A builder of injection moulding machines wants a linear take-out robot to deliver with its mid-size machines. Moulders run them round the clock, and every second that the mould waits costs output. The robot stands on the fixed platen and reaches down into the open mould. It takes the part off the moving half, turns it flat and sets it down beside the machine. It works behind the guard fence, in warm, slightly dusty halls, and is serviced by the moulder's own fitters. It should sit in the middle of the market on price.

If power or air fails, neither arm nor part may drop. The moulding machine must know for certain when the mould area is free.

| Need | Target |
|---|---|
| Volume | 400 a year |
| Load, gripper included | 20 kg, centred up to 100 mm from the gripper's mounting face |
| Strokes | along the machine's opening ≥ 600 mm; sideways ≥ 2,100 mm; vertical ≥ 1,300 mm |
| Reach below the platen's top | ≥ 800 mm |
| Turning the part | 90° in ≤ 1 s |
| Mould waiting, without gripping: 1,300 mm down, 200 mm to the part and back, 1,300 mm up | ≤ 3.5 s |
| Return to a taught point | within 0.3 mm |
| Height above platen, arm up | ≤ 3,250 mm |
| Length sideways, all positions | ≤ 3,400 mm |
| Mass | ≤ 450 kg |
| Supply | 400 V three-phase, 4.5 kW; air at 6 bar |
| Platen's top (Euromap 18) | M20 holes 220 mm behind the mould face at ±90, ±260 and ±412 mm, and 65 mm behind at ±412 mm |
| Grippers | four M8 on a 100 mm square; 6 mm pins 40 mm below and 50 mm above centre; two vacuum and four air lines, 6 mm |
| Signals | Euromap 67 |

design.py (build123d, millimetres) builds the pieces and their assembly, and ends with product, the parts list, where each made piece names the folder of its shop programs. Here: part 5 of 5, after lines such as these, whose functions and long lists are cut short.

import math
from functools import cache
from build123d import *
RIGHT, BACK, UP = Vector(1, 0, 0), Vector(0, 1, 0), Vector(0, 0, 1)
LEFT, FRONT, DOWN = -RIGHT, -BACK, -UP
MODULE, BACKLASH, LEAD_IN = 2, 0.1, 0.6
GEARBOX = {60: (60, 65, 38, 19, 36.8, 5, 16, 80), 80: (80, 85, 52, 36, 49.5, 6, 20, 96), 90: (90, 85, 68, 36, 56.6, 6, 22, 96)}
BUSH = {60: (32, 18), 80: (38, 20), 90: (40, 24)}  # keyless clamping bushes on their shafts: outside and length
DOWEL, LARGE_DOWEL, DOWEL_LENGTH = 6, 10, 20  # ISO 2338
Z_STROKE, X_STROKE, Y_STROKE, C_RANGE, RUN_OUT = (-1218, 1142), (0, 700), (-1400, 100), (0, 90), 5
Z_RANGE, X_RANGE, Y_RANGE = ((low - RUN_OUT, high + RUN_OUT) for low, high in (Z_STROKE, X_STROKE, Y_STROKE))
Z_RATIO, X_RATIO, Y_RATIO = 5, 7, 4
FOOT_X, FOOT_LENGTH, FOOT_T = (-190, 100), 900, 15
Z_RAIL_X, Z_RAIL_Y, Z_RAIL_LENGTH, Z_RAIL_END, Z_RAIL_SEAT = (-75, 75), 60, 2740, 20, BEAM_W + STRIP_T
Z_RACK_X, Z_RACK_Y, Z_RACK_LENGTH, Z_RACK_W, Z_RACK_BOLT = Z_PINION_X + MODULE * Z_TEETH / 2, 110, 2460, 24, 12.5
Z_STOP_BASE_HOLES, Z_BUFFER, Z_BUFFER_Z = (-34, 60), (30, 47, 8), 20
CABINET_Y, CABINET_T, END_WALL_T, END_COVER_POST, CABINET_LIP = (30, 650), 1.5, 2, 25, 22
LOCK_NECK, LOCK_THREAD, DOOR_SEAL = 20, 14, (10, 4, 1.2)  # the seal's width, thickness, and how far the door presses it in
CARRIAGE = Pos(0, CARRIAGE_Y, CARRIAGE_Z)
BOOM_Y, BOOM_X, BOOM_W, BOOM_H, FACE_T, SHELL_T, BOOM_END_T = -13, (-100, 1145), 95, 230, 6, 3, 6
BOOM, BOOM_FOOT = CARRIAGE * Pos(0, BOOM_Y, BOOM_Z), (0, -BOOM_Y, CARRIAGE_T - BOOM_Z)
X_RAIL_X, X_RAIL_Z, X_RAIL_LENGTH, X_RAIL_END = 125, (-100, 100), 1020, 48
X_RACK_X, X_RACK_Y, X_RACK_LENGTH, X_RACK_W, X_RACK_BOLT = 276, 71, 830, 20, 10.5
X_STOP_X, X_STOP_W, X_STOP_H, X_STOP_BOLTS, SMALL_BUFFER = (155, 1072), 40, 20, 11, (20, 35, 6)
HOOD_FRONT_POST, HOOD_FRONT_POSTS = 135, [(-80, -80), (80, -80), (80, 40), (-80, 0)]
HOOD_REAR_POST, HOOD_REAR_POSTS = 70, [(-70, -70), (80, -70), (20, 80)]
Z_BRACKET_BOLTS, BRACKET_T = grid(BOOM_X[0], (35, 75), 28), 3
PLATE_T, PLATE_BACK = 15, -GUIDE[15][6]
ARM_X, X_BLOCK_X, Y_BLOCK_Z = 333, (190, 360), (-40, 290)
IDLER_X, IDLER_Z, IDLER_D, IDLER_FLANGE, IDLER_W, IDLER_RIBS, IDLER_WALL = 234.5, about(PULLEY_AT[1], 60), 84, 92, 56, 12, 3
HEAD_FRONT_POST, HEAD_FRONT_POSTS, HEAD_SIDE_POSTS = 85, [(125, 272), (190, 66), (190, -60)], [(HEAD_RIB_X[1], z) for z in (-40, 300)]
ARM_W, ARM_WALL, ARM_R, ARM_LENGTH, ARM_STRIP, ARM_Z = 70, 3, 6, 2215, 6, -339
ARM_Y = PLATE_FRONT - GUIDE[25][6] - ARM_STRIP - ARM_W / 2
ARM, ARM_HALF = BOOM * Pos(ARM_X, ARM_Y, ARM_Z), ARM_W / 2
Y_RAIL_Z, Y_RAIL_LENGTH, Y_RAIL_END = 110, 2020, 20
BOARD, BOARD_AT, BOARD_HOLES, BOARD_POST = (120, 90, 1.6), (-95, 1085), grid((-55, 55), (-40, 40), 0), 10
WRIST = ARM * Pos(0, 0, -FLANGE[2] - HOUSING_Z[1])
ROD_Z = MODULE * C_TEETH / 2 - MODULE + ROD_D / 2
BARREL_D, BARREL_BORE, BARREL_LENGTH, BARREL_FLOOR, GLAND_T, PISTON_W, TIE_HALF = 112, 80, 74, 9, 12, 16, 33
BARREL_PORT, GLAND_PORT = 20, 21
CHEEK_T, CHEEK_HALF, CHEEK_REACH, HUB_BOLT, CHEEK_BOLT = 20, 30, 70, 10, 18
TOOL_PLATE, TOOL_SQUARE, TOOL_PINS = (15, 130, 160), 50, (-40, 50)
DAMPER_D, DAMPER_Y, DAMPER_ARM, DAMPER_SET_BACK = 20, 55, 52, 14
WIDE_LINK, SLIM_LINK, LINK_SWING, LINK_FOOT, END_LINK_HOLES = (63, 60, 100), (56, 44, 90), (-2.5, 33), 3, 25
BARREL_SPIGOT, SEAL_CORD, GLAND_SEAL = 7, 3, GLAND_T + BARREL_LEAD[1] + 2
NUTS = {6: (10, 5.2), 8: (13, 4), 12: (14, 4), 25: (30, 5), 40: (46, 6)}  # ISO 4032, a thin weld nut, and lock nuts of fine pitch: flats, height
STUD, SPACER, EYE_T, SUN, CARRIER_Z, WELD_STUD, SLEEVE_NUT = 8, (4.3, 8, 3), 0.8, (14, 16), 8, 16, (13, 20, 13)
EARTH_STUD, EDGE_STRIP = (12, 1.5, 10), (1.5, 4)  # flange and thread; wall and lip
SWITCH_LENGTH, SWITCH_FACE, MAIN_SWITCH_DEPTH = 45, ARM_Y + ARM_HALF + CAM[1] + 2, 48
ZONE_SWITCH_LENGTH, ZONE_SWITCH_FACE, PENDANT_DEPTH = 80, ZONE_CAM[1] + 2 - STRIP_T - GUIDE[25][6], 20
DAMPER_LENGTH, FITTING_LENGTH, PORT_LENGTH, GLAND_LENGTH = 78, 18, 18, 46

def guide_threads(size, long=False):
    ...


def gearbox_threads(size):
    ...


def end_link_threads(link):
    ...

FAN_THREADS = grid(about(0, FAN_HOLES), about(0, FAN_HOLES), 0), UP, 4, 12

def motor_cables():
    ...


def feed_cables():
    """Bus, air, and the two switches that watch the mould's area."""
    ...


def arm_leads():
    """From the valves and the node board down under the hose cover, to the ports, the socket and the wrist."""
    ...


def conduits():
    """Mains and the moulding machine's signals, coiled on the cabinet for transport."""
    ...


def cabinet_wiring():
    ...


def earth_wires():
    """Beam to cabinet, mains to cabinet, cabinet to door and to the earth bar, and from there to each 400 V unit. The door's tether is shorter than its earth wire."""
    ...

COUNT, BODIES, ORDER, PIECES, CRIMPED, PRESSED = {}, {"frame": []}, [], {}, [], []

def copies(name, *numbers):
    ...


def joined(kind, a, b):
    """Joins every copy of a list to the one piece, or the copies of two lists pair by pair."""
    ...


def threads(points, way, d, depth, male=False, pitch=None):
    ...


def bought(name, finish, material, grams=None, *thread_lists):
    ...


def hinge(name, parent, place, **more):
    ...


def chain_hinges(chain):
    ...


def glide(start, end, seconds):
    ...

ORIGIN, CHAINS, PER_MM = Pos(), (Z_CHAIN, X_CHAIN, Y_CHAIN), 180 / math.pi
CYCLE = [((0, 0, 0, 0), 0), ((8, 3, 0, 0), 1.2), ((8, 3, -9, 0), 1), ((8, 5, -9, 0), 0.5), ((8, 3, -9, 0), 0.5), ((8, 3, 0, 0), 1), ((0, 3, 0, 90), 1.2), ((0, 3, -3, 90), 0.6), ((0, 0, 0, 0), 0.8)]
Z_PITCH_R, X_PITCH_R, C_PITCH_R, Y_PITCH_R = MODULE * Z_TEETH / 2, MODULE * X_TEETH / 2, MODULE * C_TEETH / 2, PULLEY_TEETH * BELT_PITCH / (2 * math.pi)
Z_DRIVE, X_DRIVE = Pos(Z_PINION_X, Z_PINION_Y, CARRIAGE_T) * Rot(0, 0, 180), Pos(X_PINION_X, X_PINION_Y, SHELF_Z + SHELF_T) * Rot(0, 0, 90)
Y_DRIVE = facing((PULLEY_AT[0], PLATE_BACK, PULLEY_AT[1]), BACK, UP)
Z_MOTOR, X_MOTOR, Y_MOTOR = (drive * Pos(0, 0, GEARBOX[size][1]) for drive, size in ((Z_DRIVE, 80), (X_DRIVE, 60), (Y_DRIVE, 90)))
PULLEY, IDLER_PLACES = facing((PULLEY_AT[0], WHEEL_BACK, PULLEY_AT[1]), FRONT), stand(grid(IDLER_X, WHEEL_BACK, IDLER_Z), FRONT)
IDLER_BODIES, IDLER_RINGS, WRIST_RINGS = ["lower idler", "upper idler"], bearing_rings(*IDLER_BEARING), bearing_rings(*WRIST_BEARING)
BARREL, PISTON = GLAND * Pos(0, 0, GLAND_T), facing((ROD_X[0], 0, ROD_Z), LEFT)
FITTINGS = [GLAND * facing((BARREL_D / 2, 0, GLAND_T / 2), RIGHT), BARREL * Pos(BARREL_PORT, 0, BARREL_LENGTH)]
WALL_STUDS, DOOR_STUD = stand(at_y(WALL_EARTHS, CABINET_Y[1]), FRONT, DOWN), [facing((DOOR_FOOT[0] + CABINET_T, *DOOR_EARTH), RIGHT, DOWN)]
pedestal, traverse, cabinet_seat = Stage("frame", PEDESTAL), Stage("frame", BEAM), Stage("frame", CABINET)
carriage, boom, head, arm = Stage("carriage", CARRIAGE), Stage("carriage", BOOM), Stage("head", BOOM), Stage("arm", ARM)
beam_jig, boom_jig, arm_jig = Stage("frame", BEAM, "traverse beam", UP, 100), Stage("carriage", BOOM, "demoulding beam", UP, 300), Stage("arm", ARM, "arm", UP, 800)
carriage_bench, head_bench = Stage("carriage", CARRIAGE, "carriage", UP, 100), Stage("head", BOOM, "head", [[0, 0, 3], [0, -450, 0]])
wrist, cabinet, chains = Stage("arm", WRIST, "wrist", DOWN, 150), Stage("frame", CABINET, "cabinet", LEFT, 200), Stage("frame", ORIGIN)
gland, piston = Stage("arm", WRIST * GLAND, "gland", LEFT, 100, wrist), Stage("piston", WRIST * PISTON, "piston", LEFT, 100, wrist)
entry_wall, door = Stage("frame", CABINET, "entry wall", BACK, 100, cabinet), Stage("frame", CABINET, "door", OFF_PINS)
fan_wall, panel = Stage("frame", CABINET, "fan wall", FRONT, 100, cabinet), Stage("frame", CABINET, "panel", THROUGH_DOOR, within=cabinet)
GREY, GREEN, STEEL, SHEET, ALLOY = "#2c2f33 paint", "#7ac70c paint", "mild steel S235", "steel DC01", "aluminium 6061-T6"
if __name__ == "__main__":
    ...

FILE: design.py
    MADE = {
        (STEEL, GREY): "Foot plate, Pedestal side, Bulkhead, Back plate, Belly plate, Gusset, Seat plate, Traverse beam, Beam bulkhead, Beam cap, Sole bar, Rail strip, Rack strip, Zone cam, Cabinet spacer, Cabinet peg, "
                       "Cabinet rail, Lock lug, Arm tube, Arm strip, Anchor sleeve, Tensioner sleeve, Arm cap, Arm flange, Jack lug, Switch cam, Head chain bracket",
        (STEEL, GREEN): "Boom face, Boom shell, Boom tip, Boom root, Boom diaphragm, Boom rib, Rack backing, Boom foot",
        (STEEL, "zinc steel"): "Stop base, Traverse stop, Traverse dog, Demoulding stop, Demoulding dog, Vertical dog, Seam strap",
        ("structural steel S355", "zinc steel"): "Anchor strap",
        (SHEET, GREY): "Traverse tray, Cabinet floor, Cabinet roof, Cabinet door, Fan wall, Entry wall, Traverse chain bracket, Demoulding chain bracket, Arm chain bracket, Box back, Port bracket",
        (SHEET, GREEN): "Demoulding tray",
        ("aluminium 5052-H32", GREY): "Hose cover, Hose cover extension",
        ("aluminium 5052-H32", "aluminium"): "Mounting panel",
        (ALLOY, "aluminium"): "Carriage plate, Head plate, Head rib, Drive shelf, Cover post, Belt anchor, Belt clamp, Wrist housing, Wrist piston, Wrist gland, Wrist barrel, Wrist cheek, Tool plate, Damper block",
        ("aluminium 7075-T6", "black anodised aluminium"): "Belt pulley",
        ("case-hardening steel 16MnCr5", "steel"): "Traverse pinion, Demoulding pinion, Wrist shaft, Wrist rack",
        ("steel C45", "steel"): "Idler pin",
        ("PA6-GF30", "#e8e3c4 plastic"): "Idler",
        ("ABS", "#2c2f33 plastic"): "Hood front, Hood rear, Head front, Head side, Head rear, Box cover, Vent cover, Entry cover",
        ("FR4", "green plastic"): "Node board",
    }
    for (material, finish), names in MADE.items():
        PIECES.update({name: {"folder": name.lower().replace(" ", "_"), "material": material, "finish": finish} for name in names.split(", ")})

    BLACK, ZERO, HARD = "black plastic", [(0, 0, 0)], "bearing steel 100Cr6"
    for axis, size, length, blocks, grams in (("Traverse", 25, Z_RAIL_LENGTH, "long ball blocks of 37 kN", 650), ("Demoulding", 15, X_RAIL_LENGTH, "long ball blocks of 16 kN", 250),
                                              ("Vertical", 25, Y_RAIL_LENGTH, "ball blocks of 26 kN", 510)):
        guide = f"profile rail guide size {size} x {length} with sealed {blocks}"
        PIECES[f"{axis} rail"] = bought(guide, "steel", HARD)
        PIECES[f"{axis} block"] = bought(guide, "steel", HARD, grams, threads(*guide_threads(size, long=axis == "Traverse")))
    # At peak the pinions press their shafts aside with 2.4 and 2.0 kN, and both strands of the belt pull the pulley with 5.1 kN.
    for axis, size, ratio, rating, brake, grams, radial, bush, torque in (("Z", 80, Z_RATIO, "1.5 kW 4.8 Nm", 9, 4900, 4, "Traverse bush", 180), ("X", 60, X_RATIO, "750 W 2.4 Nm", 4.5, 2600, 3.2, "Demoulding bush", 110),
                                                                          ("Y", 90, Y_RATIO, "2 kW 6.4 Nm", 13, 5200, 5.5, "Clamping bush", 240)):
        motor = f"servo motor 400 V {rating} with 24 V {brake} Nm brake, 6000 rpm, multi-turn absolute encoder"
        gearbox = f"planetary gearbox size {size}, {ratio}:1, taper roller bearings for {radial} kN radial"
        PIECES[f"{axis} motor"], PIECES[f"{axis} motor shaft"] = bought(motor, "black paint", "aluminium", grams), bought(motor, "steel", "steel")
        PIECES[f"{axis} gearbox"] = bought(gearbox, "blackened steel", "steel", {60: 800, 80: 1800, 90: 2400}[size], *(threads(*holes) for holes in gearbox_threads(size)))
        PIECES[f"{axis} gearbox input"], PIECES[f"{axis} gearbox output"] = bought(gearbox, "steel", "steel"), bought(gearbox, "steel", "steel")
        PIECES[bush] = bought(f"keyless shaft clamp bush {GEARBOX[size][6]} x {BUSH[size][0]}, {torque} Nm", "steel", "steel")
    for word, link in (("Wide", WIDE_LINK), ("Slim", SLIM_LINK)):
        chain = f"energy chain {link[2]} x {link[1]}, pitch {link[0]}"
        PIECES[f"{word} link"], PIECES[f"{word} end link"] = bought(chain, BLACK, "PA6-GF30"), bought(chain, BLACK, "PA6-GF30", None, threads(*end_link_threads(link)))
    for d, length in ((3, BOARD_POST), (5, END_COVER_POST), (5, HOOD_REAR_POST), (5, HEAD_FRONT_POST), (5, HOOD_FRONT_POST)):
        PIECES[f"Standoff M{d}x{length}"] = bought(f"hexagon standoff M{d} x {length}, male and female", "zinc steel", "steel", None, threads(ZERO, DOWN, d, STUD * d / 5, True), threads([(0, 0, length)], DOWN, d, 2.2 * d))
    # The buffers hold a drive's peak thrust, and an axis that is jogged past its stroke. From speed the axes are stopped by their motors and brakes.
    for name, (d, length, stud), force in (("Large buffer", Z_BUFFER, 5), ("Small buffer", SMALL_BUFFER, 3)):
        PIECES[name] = bought(f"conical buffer {d} x {length} with M{stud} stud, {force} kN at 14 mm", "black rubber", "steel and polyurethane", round(d * d * length / 800), threads(ZERO, DOWN, stud, 1.6 * stud, True))
    PIECES.update({
        "Washer M12": {"bought": "ISO7089 M12"}, "Nut M6": {"bought": "ISO4032 M6"},
        "Idler bearing inner": {"bought": "BEARING 6004"}, "Idler bearing outer": {"bought": "BEARING 6004"},
        "Rod seal": {"bought": "ORING 24.5x3", "material": "rubber NBR"}, "Barrel seal": {"bought": "ORING 75x3", "material": "rubber NBR"}, "Piston seal": {"bought": "ORING 75x3", "material": "rubber NBR"},
        "Wrist bearing inner": bought("ball bearing 6007-2RS C4", "steel", HARD, 55), "Wrist bearing outer": bought("ball bearing 6007-2RS C4", "steel", HARD, 100),
        "Wide washer M10": bought("washer ISO 7093 M10", "zinc steel", "steel"), "Bonded seal": bought("bonded sealing washer 8.7 x 14 x 1 with nitrile lip", "zinc steel", "steel"),
        "Lock washer M6": bought("serrated lock washer DIN 6798 M6", "zinc steel", "spring steel"),
        "Sleeve nut": bought("round sleeve nut M8, 13 x 20, with hexagon socket", "zinc steel", "steel", None, threads(ZERO, UP, 8, SLEEVE_NUT[2])),
        "Weld stud": bought(f"weld stud M6 x {WELD_STUD}, ISO 13918", "copper", "steel", None, threads(ZERO, UP, 6, WELD_STUD, True)),
        **{f"{word} edging": bought(f"edge protection channel for {t} mm sheet, as a grommet", "black rubber", "rubber EPDM") for word, t in (("Duct", BOOM_END_T), ("Slot", SHELL_T), ("Port", BRACKET_T))},
        "Earth stud": bought("earth weld stud M6 x 10 with contact flange", "copper", "steel", None, threads([(0, 0, EARTH_STUD[1])], UP, 6, EARTH_STUD[2], True)),
        "Hose tie": bought("cable tie 4.8 on a self-adhesive base, as strain relief", BLACK, "PA6"),
        "Block pin": bought(f"hardened dowel pin ISO 8734 {DOWEL} x {DOWEL_LENGTH}", "steel", HARD),
        "Door pin": bought("weld pin 8 x 10, ISO 13918", GREY, "steel"),
        "Lock nut M12": bought("lock nut M12 x 1, 14 across flats", "chrome", "brass", None, threads(ZERO, UP, 12, NUTS[12][1], False, 1)),
        "Circlip": {**bought("circlip DIN 471 20 x 1.2", "blackened steel", "spring steel"), "flexible": True},
        "Cover spacer": bought("spacer sleeve 4.3 x 8 x 3", BLACK, "PA6"),
        "Bore cap": bought("ribbed and vented cap for a 25 mm bore", BLACK, "LDPE"),
        "Traverse rack": bought(f"hardened and ground rack, module {MODULE}, {Z_RACK_W} x {Z_RACK_W} x {Z_RACK_LENGTH}", "blackened steel", "steel C45"),
        "Demoulding rack": bought(f"hardened and ground rack, module {MODULE}, {X_RACK_W} x {X_RACK_W} x {X_RACK_LENGTH}", "blackened steel", "steel C45"),
        **dict.fromkeys(("Belt run", "Belt loop"), bought("toothed belt 50 AT5, high-power grade, steel cord", "black rubber", "TPU")),  # 16 teeth in mesh bear 3.5 kN at rest and 2.5 kN at full speed
        "Servo amplifier": bought("servo amplifier 400 V 6 A, 18 A peak, with brake output, quick-stop input and safe torque off", "grey plastic", "aluminium", 2400),
        "Controller": bought("motion controller 24 V 20 W with real-time Ethernet and RS-485", "grey plastic", "aluminium", 900),
        "Power supply": bought("power supply 400 V to 24 V 10 A, fused", "aluminium", "aluminium", 900),
        "Safety relay": bought("safety relay 24 V, two channels, with instant and 0.5 s delayed contacts", "yellow plastic", "PA6", 350),
        "Area relay": bought("safety relay 24 V for either of two two-channel switches", "yellow plastic", "PA6", 200),
        "Machine interface": bought("Euromap 67 interface module 24 V with isolated inputs and relay outputs", "grey plastic", "PA6", 300),
        "Earth bar": bought("earth bar with eight terminals, 6 mm2", "brass", "brass", 120),
        "Pendant socket": bought("circular socket M25, 17 poles, for the hand pendant", "chrome", "brass", 60, threads(ZERO, DOWN, 25, PENDANT_DEPTH, True, 1.5)),
        "Socket nut": bought("lock nut M25 x 1.5", "chrome", "brass", None, threads(ZERO, UP, 25, NUTS[25][1], False, 1.5)),
        "Fan filter": bought("fan filter 120 with G3 mat", BLACK, "foam", 40), "Outlet filter": bought("filter mat G3 with self-adhesive rim", "grey plastic", "foam", 10),
        "Door seal": bought("self-adhesive sealing strip 10 x 4, closed-cell EPDM", "black rubber", "foam"),
        "Contactor": bought("contactor 400 V 16 A, 24 V coil", "grey plastic", "PA6", 500),
        "Line filter": bought("line filter 400 V 16 A", "aluminium", "aluminium", 800),
        "Braking resistor": bought("braking resistor 68 ohm 200 W with thermostat", "aluminium", "aluminium", 600),
        "Fan": bought("fan 120 x 25, 24 V 4 W, with M4 inserts", BLACK, "PBT-GF30", 160, threads(*FAN_THREADS)),
        "Main switch": bought("main switch and circuit breaker 400 V 16 A, three poles", "grey plastic", "PA6", 150, threads(ZERO, UP, 22, 12, True, 1.5)),
        "Switch handle": bought("main switch and circuit breaker 400 V 16 A, three poles", "red plastic", "PA6", 40, threads(ZERO, UP, 22, 12, False, 1.5)),
        "Conduit gland": bought("conduit gland M40", BLACK, "PA6", None, threads(ZERO, DOWN, 40, 12, True, 1.5)),
        "Gland nut": bought("lock nut M40 x 1.5", BLACK, "PA6", None, threads(ZERO, UP, 40, 6, False, 1.5)),
        "Cable entry": bought("cable entry frame with ten grommets and strain relief", BLACK, "PA6"),
        "Door latch": bought("captive cabinet screw lock M8, square key", "chrome", "zinc", None, threads([(0, 0, -LOCK_NECK)], DOWN, 8, LOCK_THREAD, True)),
        "Lock retainer": bought("thin weld nut M8", GREY, "steel", None, threads(ZERO, UP, 8, NUTS[8][1])),
        "Tether eye": bought("swaged eye terminal M6 for 2 mm wire rope", "zinc steel", "steel"),
        "Earth eye": bought("earth lug, ring terminal M6, 6 mm2", "tin", "copper"),
        "Air regulator": bought("air filter and regulator G3/8, 6 bar, with shut-off valve and coupling plug", "grey plastic", "aluminium", 350),
        **{name: bought(f"inductive safety switch M12 x {length}, 24 V, two channels, 4 mm range", "chrome", "brass", 30, threads(ZERO, UP, 12, length, True, 1))
           for name, length in (("Arm switch", SWITCH_LENGTH), ("Zone switch", ZONE_SWITCH_LENGTH))},
        "Valve terminal": bought("valve terminal, five valves 24 V 1 W, with exhaust throttles, and for the wrist a monitored dump valve and holding check valves", "aluminium", "aluminium", 750),
        "Ejector": bought("vacuum ejector with vacuum switch 24 V", "grey plastic", "PA6", 120),
        "Tool socket": bought("multi-pin socket with cap, 24 poles", BLACK, "aluminium", 220),
        "Air port": bought("bulkhead push-in fitting 6 mm, M12 x 1", "blue plastic", "brass", None, threads(ZERO, DOWN, 12, PORT_LENGTH, True, 1)),
        "Sensor plug": bought("flange socket M12, five poles", "chrome", "brass", 20, threads(ZERO, DOWN, 12, PORT_LENGTH, True, 1)),
        "Wrist fitting": bought("push-in fitting 4 mm, M5", "chrome", "brass", None, threads(ZERO, DOWN, 5, 4, True)),
        "Damper": bought("hydraulic shock absorber M20 x 1.5, 40 J, with side-load head and switching stop collar", "blackened steel", "steel", None, threads([(0, 0, 7)], UP, DAMPER_D, DAMPER_LENGTH - 7, True, 1.5)),
    })
    # Arc welds on pedestal and traverse beam; laser welds on demoulding beam, arm and cabinet; stud welds for pins and earths
    WELDS = [("Pedestal side", "Foot plate"), ("Pedestal side", "Seat plate"), ("Pedestal side", "Back plate"), ("Pedestal side", "Belly plate"), ("Bulkhead", "Foot plate"), ("Bulkhead", "Seat plate"),
             ("Bulkhead", copies("Pedestal side", 1)), ("Bulkhead", copies("Pedestal side", 2)), ("Gusset", "Foot plate"), ("Gusset", copies("Pedestal side", 1)),
             *((name, "Traverse beam") for name in ("Beam bulkhead", "Beam cap", "Sole bar", "Rail strip", "Rack strip", "Zone cam", "Cabinet spacer", "Cabinet peg")),
             *((name, "Boom shell") for name in ("Boom face", "Boom tip", "Boom root", "Boom diaphragm", "Boom rib", "Rack backing", "Boom foot")), *((name, "Boom face") for name in ("Boom tip", "Boom root", "Boom diaphragm", "Boom rib", "Boom foot")),
             *((name, "Arm tube") for name in ("Arm strip", "Anchor sleeve", "Tensioner sleeve", "Arm cap", "Arm flange", "Jack lug", "Switch cam")),
             ("Cabinet roof", "Cabinet floor"), *((a, b) for a in ("Fan wall", "Entry wall") for b in ("Cabinet floor", "Cabinet roof")), ("Lock lug", ["Fan wall-1", "Entry wall-1"]),
             ("Door pin", "Cabinet floor"), ("Cabinet rail", "Cabinet floor"), ("Lock retainer", "Cabinet door"), ("Weld stud", [*copies("Cabinet rail", 1, 1, 2, 2), "Fan wall-1", "Cabinet door-1"]),
             ("Earth stud", ["Traverse beam-1", "Cabinet floor-1", *["Entry wall-1"] * len(WALL_STUDS), "Cabinet door-1"])]
    PRESSED += [("Idler bearing outer", copies("Idler", 1, 2, 1, 2)), ("Idler bearing inner", copies("Idler pin", 1, 2, 1, 2)), ("Wrist bearing outer", "Wrist housing"), ("Wrist bearing inner", "Wrist shaft"),
                ("Bore cap", "Wrist housing"), ("Block pin", "Head plate")]
    CLAMPED = [(bush, name) for bush, axis, wheel in (("Traverse bush", "Z", "Traverse pinion"), ("Demoulding bush", "X", "Demoulding pinion"), ("Clamping bush", "Y", "Belt pulley")) for name in (f"{axis} gearbox output", wheel)]
    GLUED = [("Hose tie", "Arm tube"), ("Outlet filter", "Entry wall"), ("Door seal", ["Cabinet roof-1", "Fan wall-1", "Entry wall-1"])]

    product = {
        "name": "Linear take-out robot for injection moulding machines, 20 kg",
        "yearly": 400,
        "pieces": PIECES,
        "bodies": BODIES,
        # Screws without a captive washer go in with threadlocker on whatever moves. Pinions and pulley are clamped on their gearboxes' shafts, without play.
        "joins": [join for kind, pairs in (("weld", WELDS), ("press", PRESSED), ("crimp", CRIMPED), ("clamp", CLAMPED), ("snap", [("Circlip", "Idler pin")]), ("glue", GLUED)) for a, b in pairs for join in joined(kind, a, b)],
        "joints": [
            {"name": "Z", "type": "slide", "on": "frame", "moves": "carriage", "at": list(CARRIAGE.position), "axis": list(BACK), "range": Z_RANGE},
            {"name": "X", "type": "slide", "on": "carriage", "moves": "head", "at": list(BOOM.position + (sum(X_BLOCK_X) / 2, PLATE_BACK / 2, 0)), "axis": list(RIGHT), "range": X_RANGE},
            {"name": "Y", "type": "slide", "on": "head", "moves": "arm", "at": list(BOOM.position + (ARM_X, ARM_Y + ARM_HALF + ARM_STRIP, sum(Y_BLOCK_Z) / 2)), "axis": list(UP), "range": Y_RANGE},
            {"name": "C", "type": "hinge", "on": "arm", "moves": "swivel", "at": list(WRIST.position), "axis": list(BACK), "range": C_RANGE},
            {"name": "C piston", "type": "slide", "on": "arm", "moves": "piston", "at": list(WRIST.position + UP * ROD_Z), "axis": list(RIGHT), "range": [C_PITCH_R * a / PER_MM for a in C_RANGE]},
            *(hinge(name, parent, place) for name, parent, place in (("Z pinion", "carriage", CARRIAGE * Z_DRIVE), ("Z rotor", "carriage", CARRIAGE * Z_MOTOR), ("X pinion", "head", BOOM * X_DRIVE),
                                                                     ("X rotor", "head", BOOM * X_MOTOR), ("Y pulley", "head", BOOM * Y_DRIVE), ("Y rotor", "head", BOOM * Y_MOTOR))),
            *(hinge(name, "head", BOOM * place) for name, place in zip(IDLER_BODIES, IDLER_PLACES)),
            *(joint for chain in CHAINS for joint in chain_hinges(chain)),
        ],
        # C ends on the dampers' stop collars; their plungers stand out until a cheek comes, and are drawn pushed home
        "stops": [{"joint": joint, "at": at, "between": pair} for joint, ends, pairs in (
            ("Z", Z_RANGE, zip(copies("Traverse dog"), copies("Large buffer"))), ("X", X_RANGE, zip(copies("Small buffer", 1, 2), copies("Demoulding stop"))),
            ("Y", Y_RANGE, zip(copies("Small buffer", 4, 3), copies("Vertical dog", 2, 1))), ("C", C_RANGE, zip(copies("Wrist cheek"), copies("Damper")))) for at, pair in zip(ends, pairs)],
        "loops": [{"between": [chain.bodies[-1], chain.to], "at": list(chain.places[-1].position), "axis": list(Plane(chain.places[-1]).z_dir)} for chain in CHAINS],
        "couples": [
            {"follows": "Z pinion", "drive": "Z", "ratio": -PER_MM / Z_PITCH_R, "between": ["Traverse pinion-1", "Traverse rack-1"]},
            {"follows": "X pinion", "drive": "X", "ratio": PER_MM / X_PITCH_R, "between": ["Demoulding pinion-1", "Demoulding rack-1"]},
            {"follows": "Y pulley", "drive": "Y", "ratio": PER_MM / Y_PITCH_R, "between": ["Belt pulley-1", "Belt run-1"], "belt": "Belt loop-1"},  # run and loop are one open belt, which feeds through the idlers
            *({"follows": f"{axis} rotor", "drive": wheel, "ratio": ratio, "between": [f"{axis} gearbox input-1", f"{axis} gearbox output-1"], "unit": True}
              for axis, wheel, ratio in (("Z", "Z pinion", Z_RATIO), ("X", "X pinion", X_RATIO), ("Y", "Y pulley", Y_RATIO))),
            *({"follows": name, "drive": "Y", "ratio": 2 * PER_MM / IDLER_D, "between": [idler, "Belt run-1"], "friction": True} for name, idler in zip(IDLER_BODIES, copies("Idler"))),
            {"follows": "C", "drive": "C piston", "ratio": PER_MM / C_PITCH_R, "between": ["Wrist shaft-1", "Wrist rack-1"]},
        ],
        "drives": [
            {"joint": "Z", "by": ["Z motor-1", "Z motor shaft-1"], "rated": 755, "peak": 2260, "speed": 3000, "brake": True},
            {"joint": "X", "by": ["X motor-1", "X motor shaft-1"], "rated": 635, "peak": 1900, "speed": 2000, "brake": True},
            {"joint": "Y", "by": ["Y motor-1", "Y motor shaft-1"], "rated": 845, "peak": 2530, "speed": 3000, "brake": True},
            {"joint": "C piston", "by": ["Wrist barrel-1", "Wrist piston-1"], "rated": 2490, "peak": 2720, "speed": 52},  # on the rod side, which lifts: 62 and 68 Nm, 120 degrees a second
        ],
        "tools": [{"on": "Tool plate-1", "at": list(WRIST.position + RIGHT * (CHEEK_REACH + TOOL_PLATE[0])), "payload_kg": 20}],
        # 400 V three-phase, 10 A: conduit, main switch with its 16 A breaker, line filter, contactor, three amplifiers on one DC link with one braking resistor.
        # The mains' earth has its own stud on the welded cabinet. Door, beam and the earth bar on the bare panel are bonded from there, each 400 V unit from the bar, each motor through its power cable.
        # Each amplifier (6 A, 18 A peak) feeds its motor and its 24 V brake (0.8 A at most) by an orange cable of 1.5 mm2, and reads encoder and thermistor by a green one. Supply and resistor hang on 1.5 mm2 too.
        # 24 V, 10 A, from the power supply: controller, both safety relays, machine interface, contactor coil, brakes, fan, and the node board by the black bus cable (1 A fuse).
        # Node board: five valves, two vacuum switches, the two stop collars of the wrist, tool socket and sensor plug. The valves have their own 24 V core in the bus cable, from the safety relay (0.5 A fuse).
        # The second conduit (Euromap 67) ends on the machine interface, which passes the cycle's signals to the controller, and the machine's stop buttons and guard door to the safety relay.
        # The hand pendant plugs into the cabinet: its stop button and enabling switch end on the safety relay, its data pair goes on to the controller.
        # Stop, category 1: the relay's instant contacts make the amplifiers brake with peak current (Z from 3 m/s in 0.2 s and 0.3 m); after 0.5 s the delayed ones take the torque off, drop the contactor and close all three brakes.
        # If the mains fail, the brakes close at once, and stop Z in 0.45 m and X in 0.15 m.
        # The instant contacts also cut the valves' 24 V. The dump valve then vents the wrist's supply and reports back to the relay, and the check valves lock the piston. Gripper and vacuum valves hold without current.
        # Mould area free: the area relay gives it to the machine while the arm switch sees the arm up, or the zone switch sees the carriage beside the machine. It has no part in the stop circuit.
        # The robot works behind the machine's guard fence, so racks and belt lie open. The conduits are coiled for transport, and are unrolled before the carriage runs to the cabinet's end.
        # Air, 6 bar: regulator, blue hose, valve terminal, then the ejectors, six ports and both ends of the wrist's barrel.
        "cables": [*motor_cables(), *feed_cables(), *arm_leads(), *conduits(), *cabinet_wiring(), *earth_wires()],
        # To change belt, pulley or idlers, the arm is propped, X is run out, and Head front slides off along the beam.
        "order": ORDER,
        "show": [step for (start, _), (end, seconds) in zip(CYCLE, CYCLE[1:]) for step in glide(start, end, seconds)],
        "stands": False,  # it is bolted to the platen, and would tip if it stood free
        "mounted": ["Foot plate-1"],
        "edge": [1, 0, FOOT_X[1] + 5],  # the platen's face, past which the arm reaches down into the mould
        "spec": {
            "grams": 350000,
            "volts": 400, "watts": 4500,
            "loads": [{"in": "Wrist barrel-1", "bar": 6}],
            "flows": [{"of": "air", "bar": 6, "in": list((WRIST * fitting * Pos(0, 0, -6)).position), "out": list((WRIST * room).position), "open": {"C piston": 20}, "bore": 2}
                      for fitting, room in zip(FITTINGS, (BARREL * Pos(GLAND_PORT, 0, 3 * BARREL_SPIGOT), BARREL * Pos(BARREL_PORT, 0, BARREL_LENGTH - BARREL_FLOOR - 1)))],
        },
    }
